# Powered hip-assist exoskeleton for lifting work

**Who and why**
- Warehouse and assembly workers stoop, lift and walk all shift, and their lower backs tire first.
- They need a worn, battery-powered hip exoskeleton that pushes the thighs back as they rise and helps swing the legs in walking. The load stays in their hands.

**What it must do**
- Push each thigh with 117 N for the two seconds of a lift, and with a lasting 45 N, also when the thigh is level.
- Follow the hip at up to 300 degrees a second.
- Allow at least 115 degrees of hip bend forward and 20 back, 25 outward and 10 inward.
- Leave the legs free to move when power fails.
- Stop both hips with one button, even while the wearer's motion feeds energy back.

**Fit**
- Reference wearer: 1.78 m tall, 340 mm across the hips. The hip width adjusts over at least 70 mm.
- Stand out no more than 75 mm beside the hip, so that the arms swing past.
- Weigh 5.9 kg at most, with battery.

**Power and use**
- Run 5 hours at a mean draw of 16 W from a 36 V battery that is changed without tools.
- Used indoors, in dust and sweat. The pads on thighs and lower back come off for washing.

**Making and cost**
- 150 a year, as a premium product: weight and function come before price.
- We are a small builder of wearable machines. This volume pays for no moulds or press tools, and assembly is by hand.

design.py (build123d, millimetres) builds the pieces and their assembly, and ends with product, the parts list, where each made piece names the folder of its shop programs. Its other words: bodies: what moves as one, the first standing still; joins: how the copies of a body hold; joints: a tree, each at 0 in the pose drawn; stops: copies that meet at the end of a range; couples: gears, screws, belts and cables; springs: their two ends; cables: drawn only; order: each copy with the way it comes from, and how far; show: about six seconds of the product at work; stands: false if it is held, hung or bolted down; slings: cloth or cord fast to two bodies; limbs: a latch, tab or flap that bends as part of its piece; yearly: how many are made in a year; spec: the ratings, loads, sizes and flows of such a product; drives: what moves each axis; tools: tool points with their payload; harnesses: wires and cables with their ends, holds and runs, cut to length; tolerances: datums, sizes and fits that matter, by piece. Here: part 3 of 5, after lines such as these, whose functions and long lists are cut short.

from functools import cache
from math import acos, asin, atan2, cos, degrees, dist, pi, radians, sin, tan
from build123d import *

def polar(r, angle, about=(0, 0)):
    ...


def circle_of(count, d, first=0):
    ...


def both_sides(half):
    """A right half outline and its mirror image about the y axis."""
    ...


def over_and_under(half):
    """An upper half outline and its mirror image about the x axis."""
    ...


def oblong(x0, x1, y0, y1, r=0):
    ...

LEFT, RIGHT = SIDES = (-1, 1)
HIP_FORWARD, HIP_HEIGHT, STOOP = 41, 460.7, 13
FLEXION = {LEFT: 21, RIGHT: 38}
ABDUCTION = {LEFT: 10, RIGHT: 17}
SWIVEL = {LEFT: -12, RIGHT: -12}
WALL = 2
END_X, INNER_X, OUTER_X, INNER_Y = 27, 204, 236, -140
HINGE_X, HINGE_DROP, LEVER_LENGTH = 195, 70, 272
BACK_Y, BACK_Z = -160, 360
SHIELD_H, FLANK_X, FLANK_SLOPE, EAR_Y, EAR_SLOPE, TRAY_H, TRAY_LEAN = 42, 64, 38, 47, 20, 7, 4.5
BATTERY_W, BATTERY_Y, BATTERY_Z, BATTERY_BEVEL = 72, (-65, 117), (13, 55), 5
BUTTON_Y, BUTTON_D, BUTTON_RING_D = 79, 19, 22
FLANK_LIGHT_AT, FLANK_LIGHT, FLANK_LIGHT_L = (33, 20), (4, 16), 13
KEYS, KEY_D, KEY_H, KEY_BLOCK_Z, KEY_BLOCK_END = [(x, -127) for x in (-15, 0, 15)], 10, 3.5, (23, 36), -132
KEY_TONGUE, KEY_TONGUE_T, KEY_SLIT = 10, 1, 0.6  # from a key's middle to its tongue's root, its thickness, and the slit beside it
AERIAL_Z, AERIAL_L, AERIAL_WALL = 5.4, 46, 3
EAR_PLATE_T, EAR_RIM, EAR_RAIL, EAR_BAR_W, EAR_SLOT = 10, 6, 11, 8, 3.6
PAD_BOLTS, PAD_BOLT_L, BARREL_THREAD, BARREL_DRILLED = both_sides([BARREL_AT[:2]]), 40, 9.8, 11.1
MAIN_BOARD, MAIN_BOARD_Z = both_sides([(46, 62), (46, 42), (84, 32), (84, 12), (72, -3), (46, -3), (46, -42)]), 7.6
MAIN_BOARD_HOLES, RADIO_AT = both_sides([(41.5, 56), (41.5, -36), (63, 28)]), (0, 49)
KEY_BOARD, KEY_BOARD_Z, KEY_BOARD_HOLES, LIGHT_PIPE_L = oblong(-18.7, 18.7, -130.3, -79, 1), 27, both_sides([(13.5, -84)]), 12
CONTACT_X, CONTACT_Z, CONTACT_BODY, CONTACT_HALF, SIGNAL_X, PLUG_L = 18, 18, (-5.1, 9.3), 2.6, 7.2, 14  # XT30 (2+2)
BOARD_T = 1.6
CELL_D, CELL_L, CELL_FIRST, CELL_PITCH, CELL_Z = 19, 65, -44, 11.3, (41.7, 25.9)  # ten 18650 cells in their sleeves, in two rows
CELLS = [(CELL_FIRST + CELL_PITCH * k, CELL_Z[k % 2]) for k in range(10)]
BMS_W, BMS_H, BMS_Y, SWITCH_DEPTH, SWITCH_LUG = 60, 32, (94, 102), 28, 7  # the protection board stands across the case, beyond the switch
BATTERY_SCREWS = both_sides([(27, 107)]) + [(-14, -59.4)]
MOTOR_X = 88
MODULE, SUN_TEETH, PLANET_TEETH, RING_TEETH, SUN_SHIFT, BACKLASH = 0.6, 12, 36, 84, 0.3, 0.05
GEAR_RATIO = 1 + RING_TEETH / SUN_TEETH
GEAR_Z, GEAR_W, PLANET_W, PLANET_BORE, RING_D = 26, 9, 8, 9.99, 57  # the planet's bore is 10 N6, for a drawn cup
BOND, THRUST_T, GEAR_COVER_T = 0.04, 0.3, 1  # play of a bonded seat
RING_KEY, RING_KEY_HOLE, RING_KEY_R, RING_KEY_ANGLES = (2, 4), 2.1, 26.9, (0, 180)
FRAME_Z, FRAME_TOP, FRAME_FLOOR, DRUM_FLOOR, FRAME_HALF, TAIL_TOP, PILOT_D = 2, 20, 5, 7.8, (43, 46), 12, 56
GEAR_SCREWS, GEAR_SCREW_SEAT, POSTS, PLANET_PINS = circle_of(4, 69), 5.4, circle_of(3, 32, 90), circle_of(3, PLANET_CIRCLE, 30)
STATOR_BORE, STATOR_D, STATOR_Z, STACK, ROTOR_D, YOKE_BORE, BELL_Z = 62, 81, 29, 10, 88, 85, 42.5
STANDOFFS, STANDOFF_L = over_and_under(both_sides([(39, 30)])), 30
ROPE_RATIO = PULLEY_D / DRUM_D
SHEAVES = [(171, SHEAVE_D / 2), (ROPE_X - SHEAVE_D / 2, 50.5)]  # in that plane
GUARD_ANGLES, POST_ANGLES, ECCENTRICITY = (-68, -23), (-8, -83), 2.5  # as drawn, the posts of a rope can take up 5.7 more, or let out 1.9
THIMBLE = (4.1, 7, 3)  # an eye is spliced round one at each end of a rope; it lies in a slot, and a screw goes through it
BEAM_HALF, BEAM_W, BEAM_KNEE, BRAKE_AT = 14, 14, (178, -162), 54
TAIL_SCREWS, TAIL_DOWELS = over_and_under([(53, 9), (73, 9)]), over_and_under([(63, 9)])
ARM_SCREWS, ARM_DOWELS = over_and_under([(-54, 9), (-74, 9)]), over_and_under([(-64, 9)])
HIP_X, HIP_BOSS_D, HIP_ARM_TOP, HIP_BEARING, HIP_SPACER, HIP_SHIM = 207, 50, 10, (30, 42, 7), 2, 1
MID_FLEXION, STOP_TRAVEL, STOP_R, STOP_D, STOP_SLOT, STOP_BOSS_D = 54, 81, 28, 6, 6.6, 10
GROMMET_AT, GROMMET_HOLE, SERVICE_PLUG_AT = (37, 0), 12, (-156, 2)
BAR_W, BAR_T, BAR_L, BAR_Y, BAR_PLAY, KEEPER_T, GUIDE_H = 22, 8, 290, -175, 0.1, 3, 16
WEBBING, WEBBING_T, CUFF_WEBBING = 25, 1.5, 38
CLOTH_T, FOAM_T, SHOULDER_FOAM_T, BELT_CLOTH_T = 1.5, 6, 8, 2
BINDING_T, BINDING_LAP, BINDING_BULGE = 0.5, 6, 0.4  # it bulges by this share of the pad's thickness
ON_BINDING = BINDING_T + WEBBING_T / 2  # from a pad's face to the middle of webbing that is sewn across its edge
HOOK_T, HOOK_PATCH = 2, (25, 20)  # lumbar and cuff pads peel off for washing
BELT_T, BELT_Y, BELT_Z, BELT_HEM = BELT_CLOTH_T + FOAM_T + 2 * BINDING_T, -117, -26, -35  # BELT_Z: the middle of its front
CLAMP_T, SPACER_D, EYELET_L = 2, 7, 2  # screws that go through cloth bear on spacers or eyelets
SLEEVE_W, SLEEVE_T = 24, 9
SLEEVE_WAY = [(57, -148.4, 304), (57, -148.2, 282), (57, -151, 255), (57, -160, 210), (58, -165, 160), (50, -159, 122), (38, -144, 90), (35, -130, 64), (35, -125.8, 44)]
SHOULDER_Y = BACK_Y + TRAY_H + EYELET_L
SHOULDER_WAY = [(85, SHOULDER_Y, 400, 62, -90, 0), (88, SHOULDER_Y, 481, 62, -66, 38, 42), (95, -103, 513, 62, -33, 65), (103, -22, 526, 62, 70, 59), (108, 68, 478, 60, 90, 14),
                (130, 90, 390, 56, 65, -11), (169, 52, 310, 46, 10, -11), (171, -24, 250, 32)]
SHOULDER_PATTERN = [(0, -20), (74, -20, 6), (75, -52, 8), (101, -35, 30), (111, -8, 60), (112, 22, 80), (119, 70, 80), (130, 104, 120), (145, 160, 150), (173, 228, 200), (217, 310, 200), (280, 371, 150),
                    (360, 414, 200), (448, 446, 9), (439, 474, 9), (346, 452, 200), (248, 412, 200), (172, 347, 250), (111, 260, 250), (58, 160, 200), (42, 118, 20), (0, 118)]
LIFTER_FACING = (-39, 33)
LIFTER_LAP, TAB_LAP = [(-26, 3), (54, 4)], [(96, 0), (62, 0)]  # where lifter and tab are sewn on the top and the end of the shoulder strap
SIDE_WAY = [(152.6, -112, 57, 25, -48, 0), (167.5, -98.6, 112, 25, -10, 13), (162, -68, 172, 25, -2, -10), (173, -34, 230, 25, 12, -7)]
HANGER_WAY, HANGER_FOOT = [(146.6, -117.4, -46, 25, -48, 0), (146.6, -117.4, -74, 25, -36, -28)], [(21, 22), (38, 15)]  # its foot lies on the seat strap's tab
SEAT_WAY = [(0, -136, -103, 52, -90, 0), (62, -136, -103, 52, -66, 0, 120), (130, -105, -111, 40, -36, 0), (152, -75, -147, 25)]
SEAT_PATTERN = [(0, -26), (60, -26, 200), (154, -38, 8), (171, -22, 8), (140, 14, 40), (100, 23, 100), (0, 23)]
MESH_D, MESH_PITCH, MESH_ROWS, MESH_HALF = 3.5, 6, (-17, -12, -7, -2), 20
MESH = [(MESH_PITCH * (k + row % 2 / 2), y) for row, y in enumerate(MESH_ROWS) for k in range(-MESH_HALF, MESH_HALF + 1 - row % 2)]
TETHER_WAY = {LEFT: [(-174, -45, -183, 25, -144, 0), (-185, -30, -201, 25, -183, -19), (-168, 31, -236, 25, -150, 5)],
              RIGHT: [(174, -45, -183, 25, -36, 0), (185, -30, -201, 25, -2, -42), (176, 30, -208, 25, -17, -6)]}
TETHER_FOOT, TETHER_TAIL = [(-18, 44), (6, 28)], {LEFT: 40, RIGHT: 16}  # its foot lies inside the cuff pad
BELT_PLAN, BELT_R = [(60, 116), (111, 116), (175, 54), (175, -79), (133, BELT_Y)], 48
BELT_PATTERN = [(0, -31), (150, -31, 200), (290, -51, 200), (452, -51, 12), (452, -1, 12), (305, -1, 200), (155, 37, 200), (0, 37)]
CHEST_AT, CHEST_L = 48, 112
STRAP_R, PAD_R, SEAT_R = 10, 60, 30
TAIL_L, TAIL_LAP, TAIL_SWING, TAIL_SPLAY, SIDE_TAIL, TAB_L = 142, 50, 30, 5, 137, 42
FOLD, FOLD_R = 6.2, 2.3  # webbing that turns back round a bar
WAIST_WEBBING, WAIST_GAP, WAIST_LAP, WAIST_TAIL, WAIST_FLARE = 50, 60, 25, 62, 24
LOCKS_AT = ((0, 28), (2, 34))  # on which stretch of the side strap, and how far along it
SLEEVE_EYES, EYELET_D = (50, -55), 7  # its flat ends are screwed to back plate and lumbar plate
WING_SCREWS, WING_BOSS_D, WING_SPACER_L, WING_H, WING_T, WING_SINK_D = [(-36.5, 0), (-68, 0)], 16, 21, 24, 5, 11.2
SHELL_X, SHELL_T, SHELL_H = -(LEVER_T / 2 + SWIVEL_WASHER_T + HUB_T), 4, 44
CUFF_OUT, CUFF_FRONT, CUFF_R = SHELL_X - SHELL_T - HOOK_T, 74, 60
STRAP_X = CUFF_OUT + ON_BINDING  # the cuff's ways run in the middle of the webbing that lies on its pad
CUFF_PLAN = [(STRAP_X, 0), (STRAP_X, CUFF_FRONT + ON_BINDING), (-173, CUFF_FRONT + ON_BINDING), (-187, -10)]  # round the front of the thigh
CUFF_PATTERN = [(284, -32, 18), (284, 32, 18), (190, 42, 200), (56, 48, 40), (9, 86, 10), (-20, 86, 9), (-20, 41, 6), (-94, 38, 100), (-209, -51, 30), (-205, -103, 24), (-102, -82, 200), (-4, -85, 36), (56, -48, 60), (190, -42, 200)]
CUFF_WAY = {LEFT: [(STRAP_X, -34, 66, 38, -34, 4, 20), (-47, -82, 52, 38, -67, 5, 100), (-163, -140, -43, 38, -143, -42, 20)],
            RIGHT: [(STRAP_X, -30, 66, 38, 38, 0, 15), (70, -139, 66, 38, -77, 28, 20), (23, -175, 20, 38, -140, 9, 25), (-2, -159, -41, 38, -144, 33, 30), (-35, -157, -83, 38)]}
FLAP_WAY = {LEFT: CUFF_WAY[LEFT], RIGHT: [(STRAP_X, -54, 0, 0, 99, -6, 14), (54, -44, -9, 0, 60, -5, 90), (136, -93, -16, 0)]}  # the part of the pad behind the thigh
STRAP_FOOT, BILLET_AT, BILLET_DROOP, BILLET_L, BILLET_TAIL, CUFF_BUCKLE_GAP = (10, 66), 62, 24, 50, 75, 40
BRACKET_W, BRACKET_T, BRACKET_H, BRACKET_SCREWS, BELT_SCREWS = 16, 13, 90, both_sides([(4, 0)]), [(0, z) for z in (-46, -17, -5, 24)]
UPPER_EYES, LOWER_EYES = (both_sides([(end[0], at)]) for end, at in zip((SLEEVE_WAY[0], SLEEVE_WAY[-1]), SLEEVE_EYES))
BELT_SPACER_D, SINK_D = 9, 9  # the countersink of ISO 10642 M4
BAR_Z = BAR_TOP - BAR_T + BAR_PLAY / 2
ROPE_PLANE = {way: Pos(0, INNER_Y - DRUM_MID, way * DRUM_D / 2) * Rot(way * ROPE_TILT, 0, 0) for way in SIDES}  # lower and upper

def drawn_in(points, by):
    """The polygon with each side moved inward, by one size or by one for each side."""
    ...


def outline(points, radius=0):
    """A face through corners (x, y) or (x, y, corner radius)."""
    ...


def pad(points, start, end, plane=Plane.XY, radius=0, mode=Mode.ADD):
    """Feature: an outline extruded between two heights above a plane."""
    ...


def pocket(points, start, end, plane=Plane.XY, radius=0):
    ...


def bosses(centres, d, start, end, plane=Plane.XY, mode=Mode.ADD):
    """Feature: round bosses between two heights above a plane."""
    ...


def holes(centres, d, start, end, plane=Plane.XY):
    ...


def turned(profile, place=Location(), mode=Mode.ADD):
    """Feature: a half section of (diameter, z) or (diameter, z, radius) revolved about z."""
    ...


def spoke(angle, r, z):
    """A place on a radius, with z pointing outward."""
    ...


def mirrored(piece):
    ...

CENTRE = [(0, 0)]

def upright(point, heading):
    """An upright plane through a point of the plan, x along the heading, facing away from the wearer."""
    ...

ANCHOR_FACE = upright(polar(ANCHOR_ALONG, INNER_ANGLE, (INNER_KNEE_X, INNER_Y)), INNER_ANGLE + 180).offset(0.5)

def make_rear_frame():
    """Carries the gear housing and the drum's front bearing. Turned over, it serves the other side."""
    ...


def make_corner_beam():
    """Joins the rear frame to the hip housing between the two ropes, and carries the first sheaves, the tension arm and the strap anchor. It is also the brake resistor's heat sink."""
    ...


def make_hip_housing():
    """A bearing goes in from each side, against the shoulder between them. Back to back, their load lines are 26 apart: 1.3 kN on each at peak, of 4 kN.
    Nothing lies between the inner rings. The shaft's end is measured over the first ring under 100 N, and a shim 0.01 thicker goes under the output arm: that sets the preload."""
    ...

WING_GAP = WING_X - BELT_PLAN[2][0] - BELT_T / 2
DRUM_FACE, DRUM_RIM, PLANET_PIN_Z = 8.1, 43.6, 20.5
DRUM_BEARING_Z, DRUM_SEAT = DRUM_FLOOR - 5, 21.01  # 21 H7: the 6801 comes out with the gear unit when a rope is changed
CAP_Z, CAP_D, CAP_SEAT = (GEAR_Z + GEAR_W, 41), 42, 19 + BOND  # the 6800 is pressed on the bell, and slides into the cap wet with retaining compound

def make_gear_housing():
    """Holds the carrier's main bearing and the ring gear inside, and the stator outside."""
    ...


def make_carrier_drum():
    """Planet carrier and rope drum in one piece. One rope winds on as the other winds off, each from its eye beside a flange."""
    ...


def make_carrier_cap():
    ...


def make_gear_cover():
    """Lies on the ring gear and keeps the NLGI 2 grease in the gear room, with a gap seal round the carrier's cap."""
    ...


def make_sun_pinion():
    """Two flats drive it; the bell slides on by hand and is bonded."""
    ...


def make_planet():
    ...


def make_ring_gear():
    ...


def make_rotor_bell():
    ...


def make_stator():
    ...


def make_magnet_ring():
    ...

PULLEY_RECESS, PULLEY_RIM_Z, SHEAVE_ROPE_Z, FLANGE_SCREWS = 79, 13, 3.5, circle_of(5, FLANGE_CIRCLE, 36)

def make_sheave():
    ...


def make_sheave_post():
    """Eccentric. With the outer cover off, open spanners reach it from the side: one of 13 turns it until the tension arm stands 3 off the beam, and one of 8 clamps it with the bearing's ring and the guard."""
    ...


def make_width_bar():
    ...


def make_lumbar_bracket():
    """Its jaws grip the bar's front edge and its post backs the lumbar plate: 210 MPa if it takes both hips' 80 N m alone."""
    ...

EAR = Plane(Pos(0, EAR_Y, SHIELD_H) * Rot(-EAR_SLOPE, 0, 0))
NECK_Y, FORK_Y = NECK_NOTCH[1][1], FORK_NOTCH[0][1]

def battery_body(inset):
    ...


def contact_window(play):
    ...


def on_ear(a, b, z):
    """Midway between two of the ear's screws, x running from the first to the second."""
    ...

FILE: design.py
def make_key_block():
    """Lies back between the shield's prongs. Its three round keys stand at its lower edge, on springy tongues over the switches."""
    (z0, z1), end, floor = KEY_BLOCK_Z, KEY_BLOCK_END, KEY_BOARD_Z - 1
    half, tip, root = KEY_D / 2, KEY_BOARD_Z + BOARD_T + 2.5, KEYS[0][1] + KEY_TONGUE
    with BuildPart() as block:
        pad(both_sides([(21.5, FORK_Y - 0.4, 2), (23, end, 3)]), z0, z1)
        fillet(block.edges().group_by(Axis.Z)[0], 1.5)
        pocket(oblong(-19, 19, end + 1.4, FORK_Y), floor, z1 - 1.4)
        pad(oblong(-19, 19, FORK_Y - 2, -79, 1), z0 + 1, floor)  # tongue under the board
        pocket(oblong(-8.5, 8.5, -91, -70, 2), z0, floor)
        bosses(KEY_BOARD_HOLES + both_sides([(8, KEYS[0][1])]), 6, floor, KEY_BOARD_Z)
        holes(KEY_BOARD_HOLES, 2.5, z0, KEY_BOARD_Z)
        for x, y in KEYS:
            pocket(oblong(x - half - KEY_SLIT, x + half + KEY_SLIT, end, root), tip - 0.8, z1)
            pad(oblong(x - half + 0.2, x + half - 0.2, y, root), z1 - KEY_TONGUE_T, z1)
            turned([(0, tip), (3, tip), (3, z1 - 1.4), (KEY_D, z1 - 1.4), (KEY_D, z1 + KEY_H, 0.6), (KEY_D - 3, z1 + KEY_H), (KEY_D - 4, z1 + KEY_H - 1.5), (0, z1 + KEY_H - 1.5)], Pos(x, y))
    return block.part


def make_flank_light_guide():
    w = FLANK_LIGHT[1] / 2
    with BuildPart() as guide:
        pad(both_sides([(w, 0.4), (w, -WALL), (w + 2, -WALL), (w + 2, -WALL - 3), (3, -FLANK_LIGHT_L)]), 0, FLANK_LIGHT[0])
    return guide.part


def make_main_board():
    with BuildPart() as board:
        pad(MAIN_BOARD, 0, BOARD_T, radius=2)
        holes(MAIN_BOARD_HOLES, 3.2, 0, BOARD_T)
    return board.part


def make_key_board():
    with BuildPart() as board:
        pad(KEY_BOARD, 0, BOARD_T)
        holes(KEY_BOARD_HOLES, 2.7, 0, BOARD_T)
    return board.part

# ---------------------------------------------------------------- battery

def make_battery_case():
    skin, room, core = battery_body(0), battery_body(WALL), battery_body(WALL / 2)
    (y0, y1), (z0, z1) = BATTERY_Y, BATTERY_Z
    with BuildPart() as inside:
        bosses(BATTERY_SCREWS, 7.4, z0 + WALL, z1)
        pad(oblong(-14, 14, y0, y0 + 6), z1 - 11, z1)
        add(core, mode=Mode.INTERSECT)
    with BuildPart() as case:
        add(skin)
        add(room, mode=Mode.SUBTRACT)
        split(bisect_by=Plane.XY.offset(z0 + WALL), keep=Keep.TOP)
        add(inside.part)
        holes(BATTERY_SCREWS, 2.3, z0, z0 + 14)
        holes(BATTERY_SCREWS, 9.4, z0, z0 + 4.5)
        holes([(0, BUTTON_Y)], BUTTON_D + 0.2, z1 - 3, z1)
        pocket(both_sides([(12, y0 - 1), (10, y0 + 4)]), z1 - 9, z1)  # thumb notch
        pocket(oblong(-7, 7, y1 - 21, y1 - 18, 1), z1 - 0.6, z1)
        holes(both_sides([(26, y1 - 12)]), 2, z1 - 3.4, z1)
        pocket(contact_window(0.5), -y0 - 3, 1 - y0, Plane.XZ)
    return case.part


def make_battery_base():
    z0, x, floor, y0 = BATTERY_Z[0], BATTERY_W / 2, BATTERY_Z[0] + WALL, BATTERY_Y[0]
    left, right = (CONTACT_X + side for side in CONTACT_BODY)
    with BuildPart() as base:
        pad(oblong(-x, x, *BATTERY_Y, 4), z0, floor)
        pad(oblong(left - 2, right + 2, y0 + WALL + 2, y0 + PLUG_L + 2), floor, CONTACT_Z + CONTACT_HALF)  # the plug's seat, with a shoulder behind it
        pad(oblong(left, right, y0, y0 + PLUG_L), floor, CONTACT_Z - CONTACT_HALF)
        pocket(oblong(left - 0.1, right + 0.1, y0, y0 + PLUG_L), CONTACT_Z - CONTACT_HALF, CONTACT_Z + 5)
        pocket(oblong(left + 1, right - 1, y0 + PLUG_L, BMS_Y[0] - 4), floor - 1, CONTACT_Z + 5)  # wire way under the cells
        for way in SIDES:  # slotted posts for the protection board
            pad(oblong(way * (BMS_W / 2 - 1.5), way * (BMS_W / 2 + 3), BMS_Y[1] - BOARD_T - 2.5, BMS_Y[1] + 1.3), floor, floor + 20)
        pocket(oblong(-BMS_W / 2 - 0.2, BMS_W / 2 + 0.2, BMS_Y[1] - BOARD_T - 0.1, BMS_Y[1] + 0.1), floor, floor + BMS_H)
        bosses(BATTERY_SCREWS, 8.9, z0, z0 + 4.5)
        holes(BATTERY_SCREWS, 3.3, z0, z0 + 5)
        holes(BATTERY_SCREWS, 6, z0, z0 + 2.7)
    return base.part


def make_cell_pack():
    """The chain runs down one row and back up the other, so that both of its ends face the protection board."""
    chain = CELLS[-2::-2] + CELLS[1::2]
    with BuildPart() as pack:
        bosses(CELLS, CELL_D, -CELL_L / 2, CELL_L / 2, Plane.YZ)
        for k, (a, b) in enumerate(zip(chain, chain[1:])):  # welded nickel links, on alternate ends
            way, across = (-1) ** k, degrees(atan2(b[1] - a[1], b[0] - a[0])) + 90
            pad([polar(4, across, a), polar(-4, across, a), polar(-4, across, b), polar(4, across, b)], way * CELL_L / 2, way * (CELL_L / 2 + 0.4), Plane.YZ)
    return pack.part


def make_cell_cradle():
    """Two combs that stand on the base and keep the cells apart and from sliding."""
    floor, x, r = BATTERY_Z[0] + WALL, BATTERY_W / 2 - WALL - 0.15, CELL_D / 2 + 0.15
    y0, y1 = CELL_FIRST - 2.5, CELLS[-1][0] + r + 4
    with BuildPart() as cradle:
        for way in SIDES:
            pad(oblong(way * 28, way * 31.5, y0, y1), floor, CELL_Z[0] - 6)
        for y, z in CELLS:
            low = z - CELL_D / 2
            pocket([(y - r, low, r), (y + r, low, r), (y + r, z + CELL_D), (y - r, z + CELL_D)], -x, x, Plane.YZ)
        for way in SIDES:
            pad(oblong(way * 31, way * x, y0, y1), floor, floor + 1.2)
            pad(oblong(way * (x - 0.85), way * x, y0, y1), floor, floor + 6)
        pad(oblong(-x, x, y1 - 4, y1), floor + 4, floor + 8)
        pad(oblong(-31.5, 31.5, y0, y0 + 3), floor + 8, floor + 14)
    return cradle.part


def make_cell_pad():
    """Foam under the case's roof that presses the cells down."""
    roof = BATTERY_Z[1] - WALL
    with BuildPart() as foam:
        pad(oblong(-25, 25, CELL_FIRST, CELL_FIRST + 100, 2), roof - 2.5, roof)
    return foam.part


def make_protection_board():
    floor, x, face = BATTERY_Z[0] + WALL, BMS_W / 2, BMS_Y[1] - BOARD_T
    with BuildPart() as board:
        pad(oblong(-x, x, face, BMS_Y[1]), floor, floor + BMS_H)
        pad(oblong(-11, x - 3, BMS_Y[0], face), floor + 9, floor + BMS_H - 1)  # its transistors under their heat spreader
        pad(oblong(-18.5, -14, face - 4, face), floor + 9, floor + 27)  # balance socket
    return board.part


SIGNAL_PINS = over_and_under([(SIGNAL_X, 1)])


def make_battery_plug():
    with BuildPart() as plug:
        pad(oblong(*CONTACT_BODY, -CONTACT_HALF, CONTACT_HALF, 1), -PLUG_L, 0)
        holes(both_sides([(2.5, 0)]), 2.1, -7, 0)
        holes(SIGNAL_PINS, 0.9, -5, 0)
    return plug.part


def make_battery_contacts():
    with BuildPart() as contacts:
        pad(oblong(*CONTACT_BODY, -CONTACT_HALF, CONTACT_HALF, 0.5), 0.2, 8)
        bosses(both_sides([(2.5, 0)]), 2, -6, 11)
        bosses(SIGNAL_PINS, 0.8, -4, 11)
    return contacts.part


def make_stop_button():
    with BuildPart() as button:
        turned([(0, -1.5), (15, -1.5), (15, -0.5), (13.6, -0.5), (13.6, 2), (11, 2.6), (0, 2.6)])
    return button.part


def make_stop_switch():
    with BuildPart() as switch:
        turned([(0, -SWITCH_DEPTH), (BUTTON_D - 1.5, -SWITCH_DEPTH), (BUTTON_D - 1.5, -14), (BUTTON_D, -14), (BUTTON_D, 0), (BUTTON_RING_D, 0), (BUTTON_RING_D, 0.8), (BUTTON_RING_D - 3, 2), (14, 2),
                (14, -0.5), (15.2, -0.5), (15.2, -1.5), (0, -1.5)])
        with Locations((0, 0, -SWITCH_DEPTH - SWITCH_LUG / 2)), GridLocations(8, 5, 2, 2):  # solder lugs of the two poles
            Box(2.8, 0.5, SWITCH_LUG)
    return switch.part


def make_aerial():
    with BuildPart() as aerial:
        turned([(0, -8), (6.35, -8), (6.35, 0), (9, 0), (9, 22), (7, 23), (5, AERIAL_L, 2), (0, AERIAL_L)])
    return aerial.part


# ---------------------------------------------------------------- where the links lie

TRUNK = Pos(0, HIP_FORWARD, HIP_HEIGHT) * Rot(-STOOP, 0, 0)
BACK = TRUNK * Pos(0, BACK_Y, BACK_Z) * Plane.XZ.location
BAR = TRUNK * Pos(0, BAR_Y, BAR_Z)
OVER = Rot(180, 0, 0)
HAND = {s: Rot(0, 0, 90 - 90 * s) for s in SIDES}
DRIVE = {s: TRUNK * Rot(0, 90 - 90 * s, 0) for s in SIDES}  # the left drive is the right one turned over
MOTOR = {s: DRIVE[s] * Pos(MOTOR_X, INNER_Y) * Plane.XZ.location for s in SIDES}
HIP = {s: DRIVE[s] * Plane.YZ.offset(HIP_X).location for s in SIDES}
GUIDE = {s: TRUNK * Pos(s * MOTOR_X, BAR_Y, -FRAME_HALF[1]) for s in SIDES}
PULLEY_TURN = {s: s * (FLEXION[s] - MID_FLEXION) for s in SIDES}
PULLEY = {s: HIP[s] * Rot(0, 0, PULLEY_TURN[s]) for s in SIDES}
DRUM = {s: MOTOR[s] * Rot(0, 0, PULLEY_TURN[s] * ROPE_RATIO) for s in SIDES}
ROTOR = {s: MOTOR[s] * Rot(0, 0, PULLEY_TURN[s] * ROPE_RATIO * GEAR_RATIO) for s in SIDES}
PLANETS = {s: [DRUM[s] * Pos(*pin, GEAR_Z + (GEAR_W - PLANET_W) / 2) * Rot(0, 0, (180 - PULLEY_TURN[s] * ROPE_RATIO * RING_TEETH) / PLANET_TEETH) for pin in PLANET_PINS] for s in SIDES}
IDLERS, GUARDS = ({s: [DRIVE[s] * ROPE_PLANE[way] * Pos(*centre) * Rot(0, 0, angle) * Rot(90 - 90 * way, 0, 0) for centre, angle in zip(SHEAVES, angles) for way in SIDES] for s in SIDES}
                  for angles in (POST_ANGLES, GUARD_ANGLES))  # in the middle of each sheave, z away from the beam
SHEAVE_TOP = Pos(0, 0, SHEAVE_ROPE_Z) * OVER
ARM = {s: TRUNK * Rot(FLEXION[s], 0, 0) * HAND[s] * Plane.YZ.offset(HIP_X).location for s in SIDES}
LEVER = {s: TRUNK * Rot(FLEXION[s], 0, 0) * HAND[s] * Pos(HINGE_X, 0, -HINGE_DROP) * Rot(0, -ABDUCTION[s], 0) for s in SIDES}
CUFF = {s: LEVER[s] * Pos(0, 0, -LEVER_LENGTH) * Rot(s * SWIVEL[s] + 90 - 90 * s, 0, 0) for s in SIDES}
HUB = {s: LEVER[s] * Pos(SHELL_X, 0, -LEVER_LENGTH) * Rot(s * SWIVEL[s], 0, 0) * Plane.YZ.location for s in SIDES}


def sided(plane, side):
    """A plane of the right side as a place on either side; on the left its x runs the other way."""
    flip = lambda v, way=1: Vector(side * v.X, v.Y, v.Z) * way
    return Plane(flip(plane.origin), flip(plane.x_dir, side), flip(plane.z_dir)).location


def spot(place, *point):
    return (place * Pos(*point)).position


def along(place, *way):
    return spot(place, *way) - place.position


# ---------------------------------------------------------------- harness

def stretches(way):
    """For each stretch of a strap: a plane at its start, x along it, z out of its face."""
    planes = []
    for a, b in zip(way, way[1:]):
        run, facing = (Vector(b[:3]) - Vector(a[:3])).normalized(), Vector(*polar(cos(radians(a[5])), a[4]), sin(radians(a[5])))
        planes.append(Plane(a[:3], run, facing - run * facing.dot(run)))
    return planes


def bend_radii(way, radius):
    """A row may end in a radius of its own."""
    return [row[6] if row[6:] else radius for row in way[1:-1]]


def rulings(way, usual):
    """The straight lines across a strap as (edge, other edge, facing): one at each end, and a fan of nine round each bend."""
    planes = stretches(way)
    across = lambda row, plane: [(Vector(row[:3]) + plane.y_dir * row[3] / 2, Vector(row[:3]) - plane.y_dir * row[3] / 2, plane.z_dir)]
    axes = [a.z_dir.cross(b.z_dir).normalized() for a, b in zip(planes, planes[1:])]
    first, last, fans = across(way[0], planes[0]), across(way[-1], planes[-1]), []
    folds = [first[0], *([b.origin + axis * (side * row[3] / axis.dot(a.y_dir + b.y_dir)) for side in (1, -1)] for a, b, axis, row in zip(planes, planes[1:], axes, way[1:])), last[0]]
    for k, (a, b, axis, radius) in enumerate(zip(planes, planes[1:], axes, bend_radii(way, usual)), 1):
        angle = a.z_dir.get_angle(b.z_dir)
        centre = b.origin + (a.z_dir + b.z_dir).normalized() * (radius / cos(radians(angle) / 2) * (1 if b.x_dir.dot(a.z_dir) > 0 else -1))
        back_off = lambda fold, other: fold + (other - fold) * (radius * tan(radians(angle) / 2) / (other - fold).cross(axis).length)
        starts, ends = ([back_off(folds[k][e], folds[k + step][e]) for e in (0, 1)] for step in (-1, 1))
        swing = lambda v, t: v.rotate(Axis((0, 0, 0), axis), angle * t)
        fans.append([(*(centre + swing(p - centre, n / 8) + axis * ((q - p).dot(axis) * n / 8) for p, q in zip(starts, ends)), swing(a.z_dir, n / 8)) for n in range(9)])
    return [first, *fans, last]


def strap(way, thickness, radius):
    t = thickness / 2
    fans = [[(a + n * t, b + n * t, b - n * t, a - n * t) for a, b, n in fan] for fan in rulings(way, radius)]
    skin = [Face(Wire.make_polygon(end[0])) for end in (fans[0], fans[-1])]
    for k in range(4):  # the flats, then the bends
        skin += [Face(Wire.make_polygon([a[-1][k - 1], a[-1][k], b[0][k], b[0][k - 1]])) for a, b in zip(fans, fans[1:])]
        skin += [Face.make_surface_from_curves(*(Edge.make_spline([section[n] for section in fan]) for n in (k - 1, k))) for fan in fans[1:-1]]
    with BuildPart() as band:
        add(Solid(Shell(skin)), clean=False)
    return band.part


def rolled(bend, by):
    """Where a flat pattern lies that is rolled so far into a bend."""
    start, line, radius, _ = bend
    return start * Pos(0, 0, radius) * Rot(0, -degrees(by / radius), 0) * Pos(-by, 0, -radius) * line.location.inverse()


def drape(way, usual, base):
    """How a flat pattern that starts on base lies along a way. For each bend: where it starts, the same place in the pattern, its radius (negative away from the face) and its length."""
    planes, place, bends = stretches(way), base, []
    for a, b, radius in zip(planes, planes[1:], bend_radii(way, usual)):
        axis, angle = a.z_dir.cross(b.z_dir).normalized(), radians(a.z_dir.get_angle(b.z_dir))
        onward = (a.x_dir - axis * a.x_dir.dot(axis)).normalized()
        start = Plane(b.origin - onward * radius * tan(angle / 2), onward, a.z_dir).location
        bends.append((start, Plane(place.inverse() * start), radius if b.x_dir.dot(a.z_dir) > 0 else -radius, radius * angle))
        place = rolled(bends[-1], radius * angle)
    return base, bends


def lying(draped, point):
    """The place of a draped pattern at one of its points."""
    place, bends = draped
    for bend in bends:
        by = (Vector(point) - bend[1].origin).dot(bend[1].x_dir)
        if by <= 0:
            break
        place = rolled(bend, min(by, bend[3]))
    return place


def layer_skin(draped, pattern, low, high):
    """The faces of one layer of a pad, between two heights above its way."""
    (place, bends), rest, flats, cuts, skin = draped, pattern, [], [], []
    for bend in bends:
        line, length = bend[1], bend[3]
        across = lambda by: Plane(line.origin + line.x_dir * by, z_dir=line.x_dir)
        ruling = lambda by: pattern.intersect(Edge.make_line(*(line.from_local_coords((by, y)) for y in (-200, 200))))[0].vertices().sort_by(Axis(line.origin, line.y_dir))
        flats.append((place, rest.split(across(0), Keep.BOTTOM)))
        rest, place, cuts = rest.split(across(length)), rolled(bend, length), [*cuts, across(0), across(length)]
        fan = [[spot(rolled(bend, by), p.X, p.Y, z) for p, z in ((a, high), (b, high), (b, low), (a, low))] for by in (length * n / 12 for n in range(13)) for a, b in [ruling(by)]]
        skin += [Face.make_surface_from_curves(*(Edge.make_spline([section[n] for section in fan], parameters=list(range(13))) for n in (k - 1, k))) for k in range(4)]
    for place, flat in (*flats, (place, rest)):
        skin += [place * face for face in Solid.extrude(Pos(0, 0, low) * flat, (0, 0, high - low)).faces() if all(abs(cut.to_local_coords(face.center()).Z) > 1e-4 for cut in cuts)]
    return skin


def binding_skin(draped, pattern, low, high, is_half):
    """The faces of the tape that is folded round a pad's edge."""
    t, lap, half, skin = BINDING_T, BINDING_LAP, (high - low) / 2, []
    upper = [(0, half), (-lap, half), (-lap, half + t), (2 * t, half + t), (BINDING_BULGE * 2 * half, 0.4 * half)]
    tape = [(x, low + half + z) for x, z in upper + [(x, -z) for x, z in upper[::-1]]]
    for edge in pattern.edges():
        if is_half and abs(edge.center().X) < 1e-6:
            continue
        way = -1 if pattern.is_inside(edge @ 0.5 + (edge % 0.5).cross(Vector(0, 0, 1))) else 1
        count = 4 + round(edge.length / 6)
        rim = [(edge @ (k / count), (edge % (k / count)).cross(Vector(0, 0, way))) for k in range(count + 1)]
        folds = [Edge.make_spline([spot(lying(draped, p), p.X, p.Y, z) for p in (at + out * x for at, out in rim)], parameters=list(range(count + 1))) for x, z in tape]
        skin += [Face.make_surface_from_curves(folds[k - 1], fold) for k, fold in enumerate(folds)]
    return skin


def padded(name, layer):
    """The cloth, the foam under it or the binding of a pad. Of a pad that is alike on both sides, the right half is given."""
    draped, corners, (face, between, back) = PADS[name]
    pattern, is_half = outline(corners), corners[0][0] == corners[-1][0] == 0
    heights = {"cloth": (between, face), "foam": (back, between)}
    skin = layer_skin(draped, pattern, *heights[layer]) if layer in heights else binding_skin(draped, pattern, back, face, is_half)
    if is_half:
        skin = [copy for side in skin if abs(side.center().X) > 1e-4 for copy in (side, side.mirror(Plane.YZ))]
    centres, d = PAD_HOLES.get((name, layer), ([], 0))
    places = [sided(Plane(lying(draped, (abs(x), y)) * Pos(abs(x), y, between)), RIGHT if x >= 0 else LEFT) for x, y in centres]
    with BuildPart() as part:
        add(Solid(Shell(skin)), clean=False)
        if places:
            with Locations(*places):
                Cylinder(d / 2, 2 * (face - back), mode=Mode.SUBTRACT)
    return part.part


def layers(face, cloth=CLOTH_T, foam=FOAM_T):
    return face, face - cloth, face - cloth - foam


def other_side(way):
    return [(-row[0], *row[1:4], *((180 - row[4], *row[5:]) if row[4:] else ())) for row in way]


def level_way(plan, z, width):
    """The way of an upright band along corners in plan."""
    return [(*a[:2], z, width, degrees(atan2(b[1] - a[1], b[0] - a[0])) - 90, 0, *a[2:]) for a, b in zip(plan, plan[1:])] + [(*plan[-1], z, width)]


def way_row(point, width, facing, *radius):
    return (*point, width, degrees(atan2(facing.Y, facing.X)), degrees(asin(facing.Z)), *radius)


def backward(way):
    return [(*a[:4], *b[4:6], *a[6:]) for a, b in zip(way[:0:-1], way[-2::-1])] + [way[0][:4]]


def round_bar(way):
    """The way with a turn round a bar at its end, toward the side that it faces; the last row starts the stretch back."""
    last, end, width = stretches(way)[-1], Vector(way[-1][:3]), way[-1][3]
    return [*way[:-1], way_row(end, width, -last.x_dir, FOLD_R), way_row(end + last.z_dir * FOLD, width, -last.z_dir, FOLD_R)]


def looped(way, tail, skew=0, drop=0):
    """Round a bar and straight back, level with the strap; a tail that hangs free can run askew, and a negative drop lifts it off the strap."""
    last = stretches(way)[-1]
    return [*round_bar(way), (*(Vector(way[-1][:3]) + along(last.location, *polar(-tail, skew), FOLD - drop)), way[-1][3])]


def sewn_on(plane, points, height, width=WEBBING):
    """The rows of a strap where it lies on a pad."""
    return [way_row(plane.from_local_coords((*p, height)), width, plane.z_dir) for p in points]


def straight(length, width=WEBBING):
    return [(0, 0, 0, width, 0, 90), (length, 0, 0, width)]


def tether_way(side):
    lining = Plane(TRUNK.inverse() * CUFF[side] * Plane.YZ.offset(CUFF_OUT - CLOTH_T - FOAM_T).location)
    way = [*TETHER_WAY[side], *sewn_on(lining, [(y, side * z) for y, z in TETHER_FOOT], -ON_BINDING)]
    return looped(backward(way), TETHER_TAIL[side])


def cuff_way(side):
    """From the top of the cuff pad's outer side; buckled, along the top of its flap to the billet."""
    way = [(STRAP_X, *STRAP_FOOT, CUFF_WEBBING, 0, 0), *CUFF_WAY[side]]
    fold, end = sewn_on(BILLET, [(BILLET_L + CUFF_BUCKLE_GAP + x, 0) for x in (24, 0)], 0, CUFF_WEBBING)
    return way if side == RIGHT else other_side([*way, (*fold, STRAP_R), end])


def cuff_wrap(side):
    """The cuff's pad, from its inner end; its pattern has its origin on the swivel."""
    radius, way = CUFF_R + ON_BINDING, [*backward(CUFF_FRONT_WAY)[:-1], *FLAP_WAY[side]]
    inner_end = lying(drape(CUFF_FRONT_WAY, radius, Plane.YZ.offset(STRAP_X).location), CUFF_PATTERN[0][:2])
    return drape(way if side == RIGHT else other_side(way), radius, sided(Plane(inner_end), side)), [(side * x, y, r) for x, y, r in CUFF_PATTERN], layers(-ON_BINDING)


EAR_BAR = Pos(0, BACK_Y, BACK_Z) * Plane.XZ.location * EAR.location * on_ear(1, 2, WEBBING_T / 2)
SHOULDER_TOP, _, SHOULDER_FRONT, _, SHOULDER_END = stretches(SHOULDER_WAY)[2:]
LIFTER_LOOP = looped(backward([way_row(spot(EAR_BAR, 0, EAR_SLOT), WEBBING, along(EAR_BAR, 0, 0, 1)), (*spot(EAR_BAR, 0, -16), WEBBING, *LIFTER_FACING), *sewn_on(SHOULDER_TOP, LIFTER_LAP, WEBBING_T / 2)]), 14)
LOWER_LOCK, ADJUSTER = (stretches(SIDE_WAY)[k].location * Pos(at, 0) for k, at in LOCKS_AT)
SIDE_STRAP = looped(backward(looped(backward([(*spot(LOWER_LOCK, -2 - FOLD_R, 0), *SIDE_WAY[0][3:]), *SIDE_WAY[1:3], (*spot(ADJUSTER, 2 + FOLD_R, 0), WEBBING)]), 26)), SIDE_TAIL, skew=30, drop=-22)
SHOULDER_TAB = looped(backward([(*spot(ADJUSTER, 10 - FOLD_R, 0), *SIDE_WAY[2][3:]), SIDE_WAY[3], *sewn_on(SHOULDER_END, TAB_LAP, ON_BINDING)]), 20)
SEAT_HANGER = [*HANGER_WAY, *sewn_on(stretches(SEAT_WAY)[-1], HANGER_FOOT, WEBBING_T)]
WAIST_Y = BELT_PLAN[0][1] + (BELT_T + WEBBING_T) / 2
WAIST_KNEE, WAIST_FLANK = (Vector(p) for p in drawn_in(both_sides(BELT_PLAN[1:]), BELT_PLAN[0][1] - WAIST_Y)[:2])
WAIST_PLAN = [tuple(p)[:2] for p in (WAIST_KNEE + (WAIST_FLANK - WAIST_KNEE).normalized() * WAIST_LAP, WAIST_KNEE, (WAIST_GAP / 2, WAIST_Y))]
WAIST_END = upright((WAIST_KNEE.X, WAIST_Y + FOLD), -WAIST_FLARE)  # the free end stands off the wing
WAIST_STRAP = [*round_bar(level_way(WAIST_PLAN, 0, WAIST_WEBBING)), way_row(WAIST_END.origin, WAIST_WEBBING, WAIST_END.z_dir), (*spot(WAIST_END.location, WAIST_TAIL, 0), WAIST_WEBBING)]
BELT_TAIL = [(-TAIL_LAP / 2, 0, 0, WEBBING, 0, 90), (TAIL_LAP / 2 + 3, 0, 0, WEBBING, 180, 90 - TAIL_SWING), (*spot(Pos(TAIL_LAP / 2 + 3, 0) * Rot(0, -TAIL_SWING, 0), TAIL_L, 0), WEBBING)]
CUFF_FRONT_WAY = level_way(CUFF_PLAN, 0, 0)
BILLET = Plane(stretches(CUFF_FRONT_WAY)[-1].location * Pos(BILLET_AT, 0) * Rot(0, 0, -BILLET_DROOP))


def keeper(width, across, high, foot):
    """The way of a loop that is sewn down on both sides of a bar."""
    half = [(0, across / 2 + 5 + foot), (0, across / 2 + 5), (high, across / 2 + 1)]
    return [(WEBBING_T / 2 + x, 0, z, width, 0, 0) for x, z in over_and_under(half)[::-1]]


PADS = {  # drape, pattern, and the heights of face, seam and back
    "Shoulder harness": (drape(SHOULDER_WAY, PAD_R, Pos(0, SHOULDER_Y, BACK_Z) * Plane.XZ.location), SHOULDER_PATTERN, layers(0, foam=SHOULDER_FOAM_T)),
    "Waist belt": (drape(level_way([(0, BELT_Y), *BELT_PLAN[::-1]], 0, 0), BELT_R, Plane.XZ.offset(-BELT_Y).location), BELT_PATTERN, layers(BELT_T / 2 - BINDING_T, BELT_CLOTH_T)),
    "Seat strap": (drape(SEAT_WAY, SEAT_R, stretches(SEAT_WAY)[0].location), SEAT_PATTERN, layers(-ON_BINDING)),
    "Cuff pad left": cuff_wrap(LEFT), "Cuff pad right": cuff_wrap(RIGHT),
}
PAD_HOLES = {("Seat strap", "cloth"): (MESH, MESH_D),
             ("Shoulder harness", "cloth"): (PAD_BOLTS + UPPER_EYES, EYELET_D), ("Shoulder harness", "foam"): (PAD_BOLTS + UPPER_EYES, 2 * EYELET_D),
             **{("Waist belt", layer): (BELT_SCREWS[1:], BELT_SPACER_D) for layer in ("cloth", "foam")}}
STRAPS = {  # way, thickness, bend radius
    "lifter_strap_right": (LIFTER_LOOP, WEBBING_T, STRAP_R), "lifter_strap_left": (other_side(LIFTER_LOOP), WEBBING_T, STRAP_R),
    "side_strap_right": (SIDE_STRAP, WEBBING_T, STRAP_R), "side_strap_left": (other_side(SIDE_STRAP), WEBBING_T, STRAP_R),
    "shoulder_tab_right": (SHOULDER_TAB, WEBBING_T, STRAP_R), "shoulder_tab_left": (other_side(SHOULDER_TAB), WEBBING_T, STRAP_R),
    "waist_strap": (WAIST_STRAP, WEBBING_T, BELT_R + WAIST_Y - BELT_PLAN[0][1]), "belt_tail": (BELT_TAIL, WEBBING_T, STRAP_R),
    "wing_loop": (keeper(CUFF_WEBBING, WING_H, WING_GAP + WING_T, 9), WEBBING_T, FOLD_R), "shell_loop": (keeper(WEBBING, SHELL_H, HOOK_T + SHELL_T, 11), WEBBING_T, FOLD_R),
    "seat_hanger_right": (SEAT_HANGER, WEBBING_T, STRAP_R), "seat_hanger_left": (other_side(SEAT_HANGER), WEBBING_T, STRAP_R),
    "buckle_tab": (looped(straight(TAB_L), 20), WEBBING_T, STRAP_R),
    "cuff_tether_right": (tether_way(RIGHT), WEBBING_T, STRAP_R), "cuff_tether_left": (tether_way(LEFT), WEBBING_T, STRAP_R),
    "cuff_strap_right": (looped(cuff_way(RIGHT), 20), WEBBING_T, CUFF_R), "cuff_strap_left": (looped(cuff_way(LEFT), 20), WEBBING_T, CUFF_R),
    "cuff_billet": (looped(straight(BILLET_L, CUFF_WEBBING), BILLET_TAIL), WEBBING_T, STRAP_R),
}


def make_cuff_pad_left():
    return padded("Cuff pad left", "cloth")


def make_cuff_pad_foam_left():
    return padded("Cuff pad left", "foam")


def make_cuff_pad_binding_left():
    return padded("Cuff pad left", "binding")


def make_cuff_pad_right():
    return padded("Cuff pad right", "cloth")


def make_cuff_pad_foam_right():
    return padded("Cuff pad right", "foam")


def make_cuff_pad_binding_right():
    return padded("Cuff pad right", "binding")


def make_shoulder_harness():
    return padded("Shoulder harness", "cloth")


def make_shoulder_harness_foam():
    return padded("Shoulder harness", "foam")


def make_shoulder_harness_binding():
    return padded("Shoulder harness", "binding")


def make_waist_belt():
    return padded("Waist belt", "cloth")


def make_waist_belt_foam():
    return padded("Waist belt", "foam")


def make_waist_belt_binding():
    return padded("Waist belt", "binding")


def make_seat_strap():
    return padded("Seat strap", "cloth")


def make_seat_strap_foam():
    return padded("Seat strap", "foam")


def make_seat_strap_binding():
    return padded("Seat strap", "binding")


def make_lifter_strap_right():
    return strap(*STRAPS["lifter_strap_right"])


def make_lifter_strap_left():
    return strap(*STRAPS["lifter_strap_left"])


def make_side_strap_right():
    return strap(*STRAPS["side_strap_right"])


def make_side_strap_left():
    return strap(*STRAPS["side_strap_left"])


def make_shoulder_tab_right():
    return strap(*STRAPS["shoulder_tab_right"])


def make_shoulder_tab_left():
    return strap(*STRAPS["shoulder_tab_left"])


def make_waist_strap():
    return strap(*STRAPS["waist_strap"])


def make_wing_loop():
    return strap(*STRAPS["wing_loop"])


def make_seat_hanger_right():
    return strap(*STRAPS["seat_hanger_right"])


def make_seat_hanger_left():
    return strap(*STRAPS["seat_hanger_left"])


def make_cuff_tether_right():
    return strap(*STRAPS["cuff_tether_right"])


def make_cuff_tether_left():
    return strap(*STRAPS["cuff_tether_left"])


def make_cuff_strap_right():
    return strap(*STRAPS["cuff_strap_right"])


def make_cuff_strap_left():
    return strap(*STRAPS["cuff_strap_left"])


def make_buckle_tab():
    """Looped round a buckle's bar: one holds the lower ladder lock to its anchor, one the tether's eye to the seat strap."""
    return strap(*STRAPS["buckle_tab"])


def make_shell_loop():
    return strap(*STRAPS["shell_loop"])


def make_cuff_billet():
    return strap(*STRAPS["cuff_billet"])


def make_chest_strap():
    with BuildPart() as band:
        pad(oblong(0, CHEST_L, -WEBBING / 2, WEBBING / 2, 1), -WEBBING_T / 2, WEBBING_T / 2)
    return band.part


def make_belt_tail():
    """Sewn across the waist strap's free end, to pull it tight by."""
    return strap(*STRAPS["belt_tail"])


def hook_and_loop(width, length):
    with BuildPart() as tape:
        pad(oblong(-width / 2, width / 2, -length / 2, length / 2), 0, HOOK_T)
    return tape.part


@cache
def make_cable_sleeve_right():
    """Tubular webbing that hangs slack and keeps any pull off the wires. These leave it by two hot-cut openings; beyond them it is flat, with an eyelet in each end."""
    (x0, y0, top), (x1, _, foot), t = SLEEVE_WAY[0], SLEEVE_WAY[-1], WEBBING_T
    wall, plate, belt, hem, high = y0 + SLEEVE_T / 2 - 0.6, BACK_Y + TRAY_H, BELT_Y - BELT_T / 2 - t, BELT_HEM, BACK_Z + SLEEVE_EYES[0]
    upper = [(wall, top - 6), (wall, top + 4), (plate + 0.4, top + 20), (plate, top + 40), (plate, high + 12)]
    lower = [(belt, foot + 3), (belt, hem - 1), (belt + BELT_T, hem - 11), (belt + BELT_T, SLEEVE_EYES[1] - 10)]
    with BuildPart() as sleeve:
        for inset, mode in ((0, Mode.ADD), (0.8, Mode.SUBTRACT)):
            x, y = SLEEVE_W / 2 - inset, SLEEVE_T / 2 - inset
            seams = [] if inset else [(7.5, -y), (7, 0.35 - y), (6.5, -y)]  # stitched along both edges
            loft([Pos(*p) * outline(both_sides([(x, y, y - 0.5), (x, -y, y - 0.5), *seams])) for p in SLEEVE_WAY], mode=mode)
        for x, end in ((x0, upper), (x1, lower)):
            pad(end + [(y + t, z) for y, z in end[::-1]], x - SLEEVE_W / 2, x + SLEEVE_W / 2, Plane.YZ)
        holes([(x0, high), (x1, SLEEVE_EYES[1])], EYELET_D, 100, 200, Plane.XZ)
    return sleeve.part


def make_cable_sleeve_left():
    return mirrored(make_cable_sleeve_right())

def strap_bars(x, y, gap, mouth, under):
    """Feature: the bar and slot at each end of a buckle."""
    for way in SIDES:
        pocket(oblong(way * gap / 2, way * (x + 1), -y - 1, y + 1), -under, mouth / 2)
        pocket(oblong(way * (gap / 2 - 1), way * (gap / 2 + FOLD_R), 3 - y, y - 3), -under, 12)
        pocket(oblong(way * gap / 2, way * (x + 1), 3 - y, y - 3), FOLD - WEBBING_T / 2, 12)


def side_release_buckle(width, gap, mouth, under):
    """A closed side-release buckle along x; the straps stand gap apart, where they turn round the bars at its ends."""
    x, y = gap / 2 + 6, width / 2 + 3.5
    with BuildPart() as buckle:
        pad(oblong(-x, x, -y, y, 5), -under, mouth / 2 + 4.5)
        chamfer(buckle.edges().group_by(Axis.Z)[-1], 1.5)
        strap_bars(x, y, gap, mouth, under)
        for way in SIDES:
            pocket([(-gap * 0.36, way * (y + 1)), (-gap * 0.26, way * (y - 5), 2), (gap * 0.02, way * (y - 5), 2), (gap * 0.12, way * (y + 1))], 1.5, 12)
        pocket(oblong(2 - gap / 2, gap / 2 - 2, 2.5 - y, y - 2.5, 2), -under, mouth / 2 + 1.5)
        pocket(oblong(-gap * 0.42, -gap * 0.42 + 0.8, -y, y), mouth / 2 + 3, 12)
    return buckle.part


CUFF_BUCKLE = (CUFF_BUCKLE_GAP / 2 + 6, CUFF_WEBBING / 2 + 3.5)
BUCKLE_Z, BUCKLE_PART, PRONG_Z = (-3, WEBBING_T / 2 + 4.5), -10, (-1.3, 3.5)


def make_buckle_socket():
    """The cuff buckle's socket, with a window on each side for a prong's barb."""
    x, y = CUFF_BUCKLE
    with BuildPart() as socket_half:
        pad(oblong(BUCKLE_PART, x, -y, y, 3), *BUCKLE_Z)
        chamfer(socket_half.edges().group_by(Axis.Z)[-1], 1)
        strap_bars(x, y, CUFF_BUCKLE_GAP, WEBBING_T, -BUCKLE_Z[0])
        pocket(over_and_under([(15, y + 1), (0, y + 1), (0, y - 2.5), (BUCKLE_PART, y - 2.5)]), PRONG_Z[0] - 0.2, PRONG_Z[1] + 0.2)
    return socket_half.part


def make_buckle_plug():
    """Its plug: a guide between two springy, barbed prongs."""
    x, y = CUFF_BUCKLE
    with BuildPart() as plug:
        pad(oblong(-x, BUCKLE_PART - 0.2, -y, y, 3), *BUCKLE_Z)
        chamfer(plug.edges().group_by(Axis.Z)[-1], 1)
        strap_bars(x, y, CUFF_BUCKLE_GAP, WEBBING_T, -BUCKLE_Z[0])
        pad(over_and_under([(12, 3, 2), (BUCKLE_PART - 1, 4)]), *PRONG_Z)
        for way in SIDES:
            pad([(px, way * (y - py)) for px, py in ((BUCKLE_PART - 1, 3), (0.1, 3), (0.1, 0.5), (6, 0.5), (14, 5), (14, 7), (2, 6), (BUCKLE_PART - 1, 6))], *PRONG_Z)
    return plug.part


def make_tether_buckle():
    """A tapered clip with a press catch and grip ribs, shut on an open eye that is sewn to the seat strap."""
    x, y, top = TETHER_GAP / 2 + 6, WEBBING / 2 + 3.5, WEBBING_T / 2 + 5.75
    with BuildPart() as buckle:
        pad(over_and_under([(x, y, 3), (4, y, 20), (-15, 7, 6)]), -3, top)
        chamfer(buckle.edges().group_by(Axis.Z)[-1], 1.5)
        pad(over_and_under([(-8, 9), (-18, y, 8), (-x, y, 4)]), -3, top - 1.5)
        pocket(over_and_under([(-17, 5), (-21, y - 4), (-TETHER_GAP / 2, y - 4)]), -3, top)
        for way in SIDES:
            pocket([(-12.5, way * 9.5), (-18.5, way * 13), (-15.5, way * 7)], -3, top, radius=0.5)
        strap_bars(x, y, TETHER_GAP, WEBBING_T, 3)
        pocket(oblong(8, 13, -7, 7, 1.5), top - 1.5, top)
        holes([(4, 0)], 2, top - 1, top)
        for rib in (15.5, 18, 20.5):
            pocket(oblong(rib, rib + 1, 3 - y, y - 3), top - 0.6, top)
    return buckle.part


def make_ladder_lock():
    y = WEBBING / 2 + 3
    with BuildPart() as lock:
        pad(oblong(-13, 13, -y, y, 4), -2.5, 4)
        pocket(oblong(-14, 14, -WEBBING / 2 - 0.9, WEBBING / 2 + 0.9), -WEBBING_T / 2, WEBBING_T / 2)
        for x in (-10, 2):
            pocket(oblong(x, x + 8, -WEBBING / 2 - 1.2, WEBBING / 2 + 1.2, 0.5), -3, 5)
    return lock.part


# ---------------------------------------------------------------- standard parts

def lathed(profile):
    with BuildPart() as part:
        turned(profile)
    return part.part


def ring(bore, outside, width):
    return lathed([(bore, 0), (outside, 0), (outside, width), (bore, width)])


def dowel(d, length):
    return lathed([(0, 0), (0.8 * d, 0), (d, 0.1 * d), (d, length - 0.1 * d), (0.8 * d, length), (0, length)])


def flanged_bush(bore, flange, length):
    return lathed([(bore + 0.04, 1), (flange, 1), (flange, 0), (bore + 2, 0), (bore + 2, -length), (bore + 0.04, -length)])


def bearing(bore, outside, width):
    """Inner and outer ring."""
    split_at = bore + 0.32 * (outside - bore)
    return ring(bore, split_at, width), ring(split_at + 0.5, outside, width)


@cache
def screw(kind, d, length):
    head = {"cap": [(1.5 * d + 1, 0), (1.5 * d + 1, d), (0, d)], "button": [(1.9 * d, 0), (1.9 * d, 0.15 * d), (d, 0.55 * d), (0, 0.55 * d)],
            "tapping": [(1.9 * d, 0), (1.9 * d, 0.45 * d), (1.25 * d, 0.83 * d), (0, 0.83 * d)], "set": [(0, 0)], "sunk": [(2.24 * d, 0), (0, 0)]}[kind]
    point = (0.2 * d, 0.8 * d) if kind == "tapping" else (0.76 * d, 0.12 * d)
    with BuildPart() as part:
        turned([(0, -length), (point[0], -length), (d, point[1] - length), (d, -0.62 * d * (kind == "sunk")), *head])
        pocket(circle_of(6, 0.72 * d), head[-1][1] - 0.4 * d, head[-1][1])
    return part.part


def hexagon_screw(d, length, flats):
    with BuildPart() as part:
        turned([(0, -length), (0.76 * d, -length), (d, 0.12 * d - length), (d, 0), (0, 0)])
        pad(circle_of(6, flats / cos(radians(30))), 0, 0.7 * d)
    return part.part


def panel_nut(thread, flats, height):
    with BuildPart() as nut:
        pad(circle_of(6, flats / cos(radians(30))), 0, height)
        holes(CENTRE, thread, 0, height)
    return nut.part


def make_standoff():
    with BuildPart() as standoff:
        pad(circle_of(6, 5.8), 0, STANDOFF_L)
        bosses(CENTRE, 3, -6, 0)
        holes(CENTRE, 3, STANDOFF_L - 7, STANDOFF_L)
    return standoff.part


def make_plunger_body():
    with BuildPart() as body:
        pad(circle_of(6, 11.5), -6, 0)
        bosses(CENTRE, 8, 0, 4.4)
        holes(CENTRE, 4.06, -6, 5)
    return body.part


def make_plunger_pin():
    return lathed([(0, 8.8), (3.2, 8.8), (4, 8.4), (4, -6), (11, -6), (11, -10), (21, -12), (21, -16, 2), (0, -16)])


def make_grommet():
    lip = GROMMET_HOLE + 3
    return lathed([(5.6, -1.2), (lip, -1.2), (lip, 0), (GROMMET_HOLE, 0), (GROMMET_HOLE, WALL), (lip, WALL), (lip, WALL + 1.2), (5.6, WALL + 1.2)])


def make_eyelet():
    return lathed([(4.3, 0), (EYELET_D, 0), (EYELET_D, WEBBING_T), (12, WEBBING_T), (12, EYELET_L), (4.3, EYELET_L)])


def make_service_plug():
    return lathed([(0, 1.5), (14, 1.5), (17, 0.6), (17, 0), (12, 0), (12, -WALL), (13, -WALL), (11, -WALL - 2), (0, -WALL - 2)])


PLAN = {s: TRUNK * sided(Plane.XZ, s) for s in SIDES}  # x, z, and how far behind the hip axis
FLANK_PLANE = {s: TRUNK * sided(Plane.YZ, s) for s in SIDES}  # y, z, and how far out from the middle
ANCHOR = {s: TRUNK * sided(ANCHOR_FACE, s) for s in SIDES}
EARS = {s: BACK * sided(EAR, s) for s in SIDES}
MAIN = BACK * Pos(0, 0, MAIN_BOARD_Z) * Rot(0, 180, 0)
CHEST = TRUNK * Plane((0, *tuple(SHOULDER_FRONT.from_local_coords((CHEST_AT, 0, ON_BINDING)))[1:]), (1, 0, 0), (0, *tuple(SHOULDER_FRONT.z_dir)[1:])).location
THIGH = {s: CUFF[s] * Rot(0, 90 - 90 * s, 0) for s in SIDES}  # upright on both sides
BILLETS = {s: THIGH[s] * sided(BILLET, s) * HAND[s] for s in SIDES}
STRAP_END = {s: THIGH[s] * stretches(cuff_way(s))[-1].shift_origin(cuff_way(s)[-1][:3]).location for s in SIDES}
CLIP = {s: TRUNK * stretches(TETHER_WAY[s])[0].location for s in SIDES}
BELT_FACE = TRUNK * Plane((0, BELT_Y + BELT_T / 2, 0), x_dir=(-1, 0, 0), z_dir=(0, 1, 0)).location
SLEEVE_TOP = {s: BACK * Pos(s * UPPER_EYES[0][0], SLEEVE_EYES[0], -TRAY_H) * OVER for s in SIDES}
SLEEVE_FOOT = {s: BELT_FACE * Pos(-s * LOWER_EYES[0][0], SLEEVE_EYES[1]) * OVER for s in SIDES}
BELT_FRONT = {s: TRUNK * Pos(0, 0, BELT_Z) * sided(WAIST_END.offset(-WEBBING_T), s) * Pos(s * (WAIST_TAIL - WEBBING / 2), 0) * OVER for s in SIDES}
SIDE_STRETCH = {s: [TRUNK * p.location for p in stretches(way)] for s, way in zip(SIDES, (other_side(SIDE_WAY), SIDE_WAY))}
SERVO_Z, TETHER_GAP, CHEST_GAP = FRAME_TOP + STANDOFF_L, dist(SEAT_WAY[-1][:3], TETHER_WAY[RIGHT][0][:3]), 40

if __name__ == "__main__":
    main_inner, main_outer = bearing(40, 50, 6)
    drum_inner, drum_outer = bearing(12, 21, 5)
    sheave_inner, sheave_outer = bearing(12, 21, 7)
    sun_inner, sun_outer = bearing(5, 13, 4)
    rotor_inner, rotor_outer = bearing(10, 19, 5)
    hip_inner, hip_outer = bearing(*HIP_BEARING)
    magnet, thimble, tapping = ring(0, 6, 2.5), ring(*THIMBLE), screw("tapping", 2.9, 9.5)
    planet, sheave, post, standoff, ladder_lock = make_planet(), make_sheave(), make_sheave_post(), make_standoff(), make_ladder_lock()
    assembly = Compound(children=[
        BAR * make_width_bar(),  # Width bar-1
        BAR * make_lumbar_bracket(),  # Lumbar bracket-1
        *[BAR * Pos(*p, -BRACKET_T) * OVER * screw("button", 4, 20) for p in BRACKET_SCREWS],  # Bracket screw with thread lock
        *[MOTOR[s] * make_rear_frame() for s in SIDES],  # Rear frame
        *[DRIVE[s] * make_corner_beam() for s in SIDES],  # Corner beam
        *[HIP[s] * make_hip_housing() for s in SIDES],  # Hip housing
        *[MOTOR[s] * Pos(*p, INNER_Y - BEAM_KNEE[1]) * screw("cap", 4, 16) for s in SIDES for p in TAIL_SCREWS],  # Beam screw
        *[MOTOR[s] * Pos(*p, TAIL_TOP - 8) * dowel(4, 16) for s in SIDES for p in TAIL_DOWELS],  # Beam dowel
        *[HIP[s] * Pos(*p, 4) * OVER * screw("cap", 4, 16) for s in SIDES for p in ARM_SCREWS],  # Hip housing screw
        *[HIP[s] * Pos(*p, HIP_ARM_TOP - 8) * dowel(4, 16) for s in SIDES for p in ARM_DOWELS],  # Hip housing dowel
        *[MOTOR[s] * make_gear_housing() for s in SIDES],  # Gear housing
        *[MOTOR[s] * Pos(*p, GEAR_SCREW_SEAT) * OVER * screw("cap", 3, 20) for s in SIDES for p in GEAR_SCREWS],  # Gear housing screw
        *[MOTOR[s] * Pos(0, 0, GEAR_Z) * make_ring_gear() for s in SIDES],  # Ring gear
        *[MOTOR[s] * spoke(a, RING_KEY_R, GEAR_Z + GEAR_W / 2) * dowel(*RING_KEY) for s in SIDES for a in RING_KEY_ANGLES],  # Ring key
        *[MOTOR[s] * Pos(0, 0, STATOR_Z) * make_stator() for s in SIDES],  # Motor stator
        *[ROTOR[s] * Pos(0, 0, STATOR_Z) * make_magnet_ring() for s in SIDES],  # Motor rotor
        *[ROTOR[s] * make_rotor_bell() for s in SIDES],  # Rotor bell
        *[ROTOR[s] * make_sun_pinion() for s in SIDES],  # Sun pinion
        *[ROTOR[s] * Pos(0, 0, 44.5) * magnet for s in SIDES],  # Motor encoder magnet
        *[DRUM[s] * make_carrier_drum() for s in SIDES],  # Carrier drum
        *[DRUM[s] * make_carrier_cap() for s in SIDES],  # Carrier cap
        *[DRUM[s] * Pos(*p, CAP_Z[1] - 4) * screw("cap", 3, 16) for s in SIDES for p in POSTS],  # Carrier screw with thread lock
        *[DRUM[s] * Pos(*p, PLANET_PIN_Z) * dowel(6, 20) for s in SIDES for p in PLANET_PINS],  # Planet pin
        *[at * planet for s in SIDES for at in PLANETS[s]],  # Planet
        *[at * ring(6.04, 10, PLANET_W) for s in SIDES for at in PLANETS[s]],  # Planet needle bearing
        *[DRUM[s] * Pos(*p, GEAR_Z) * ring(6.1, 12, THRUST_T) for s in SIDES for p in PLANET_PINS],  # Front thrust washer
        *[DRUM[s] * Pos(*p, CAP_Z[0] - THRUST_T) * ring(6.1, 12, THRUST_T) for s in SIDES for p in PLANET_PINS],  # Rear thrust washer
        *[MOTOR[s] * Pos(0, 0, CAP_Z[0]) * make_gear_cover() for s in SIDES],  # Gear cover
        *[MOTOR[s] * Pos(0, 0, 18) * main_inner for s in SIDES],  # Carrier bearing inner
        *[MOTOR[s] * Pos(0, 0, 18) * main_outer for s in SIDES],  # Carrier bearing outer
        *[MOTOR[s] * Pos(0, 0, DRUM_BEARING_Z) * drum_inner for s in SIDES],  # Drum bearing inner
        *[MOTOR[s] * Pos(0, 0, DRUM_BEARING_Z) * drum_outer for s in SIDES],  # Drum bearing outer
        *[MOTOR[s] * Pos(0, 0, 21.5) * sun_inner for s in SIDES],  # Sun bearing inner
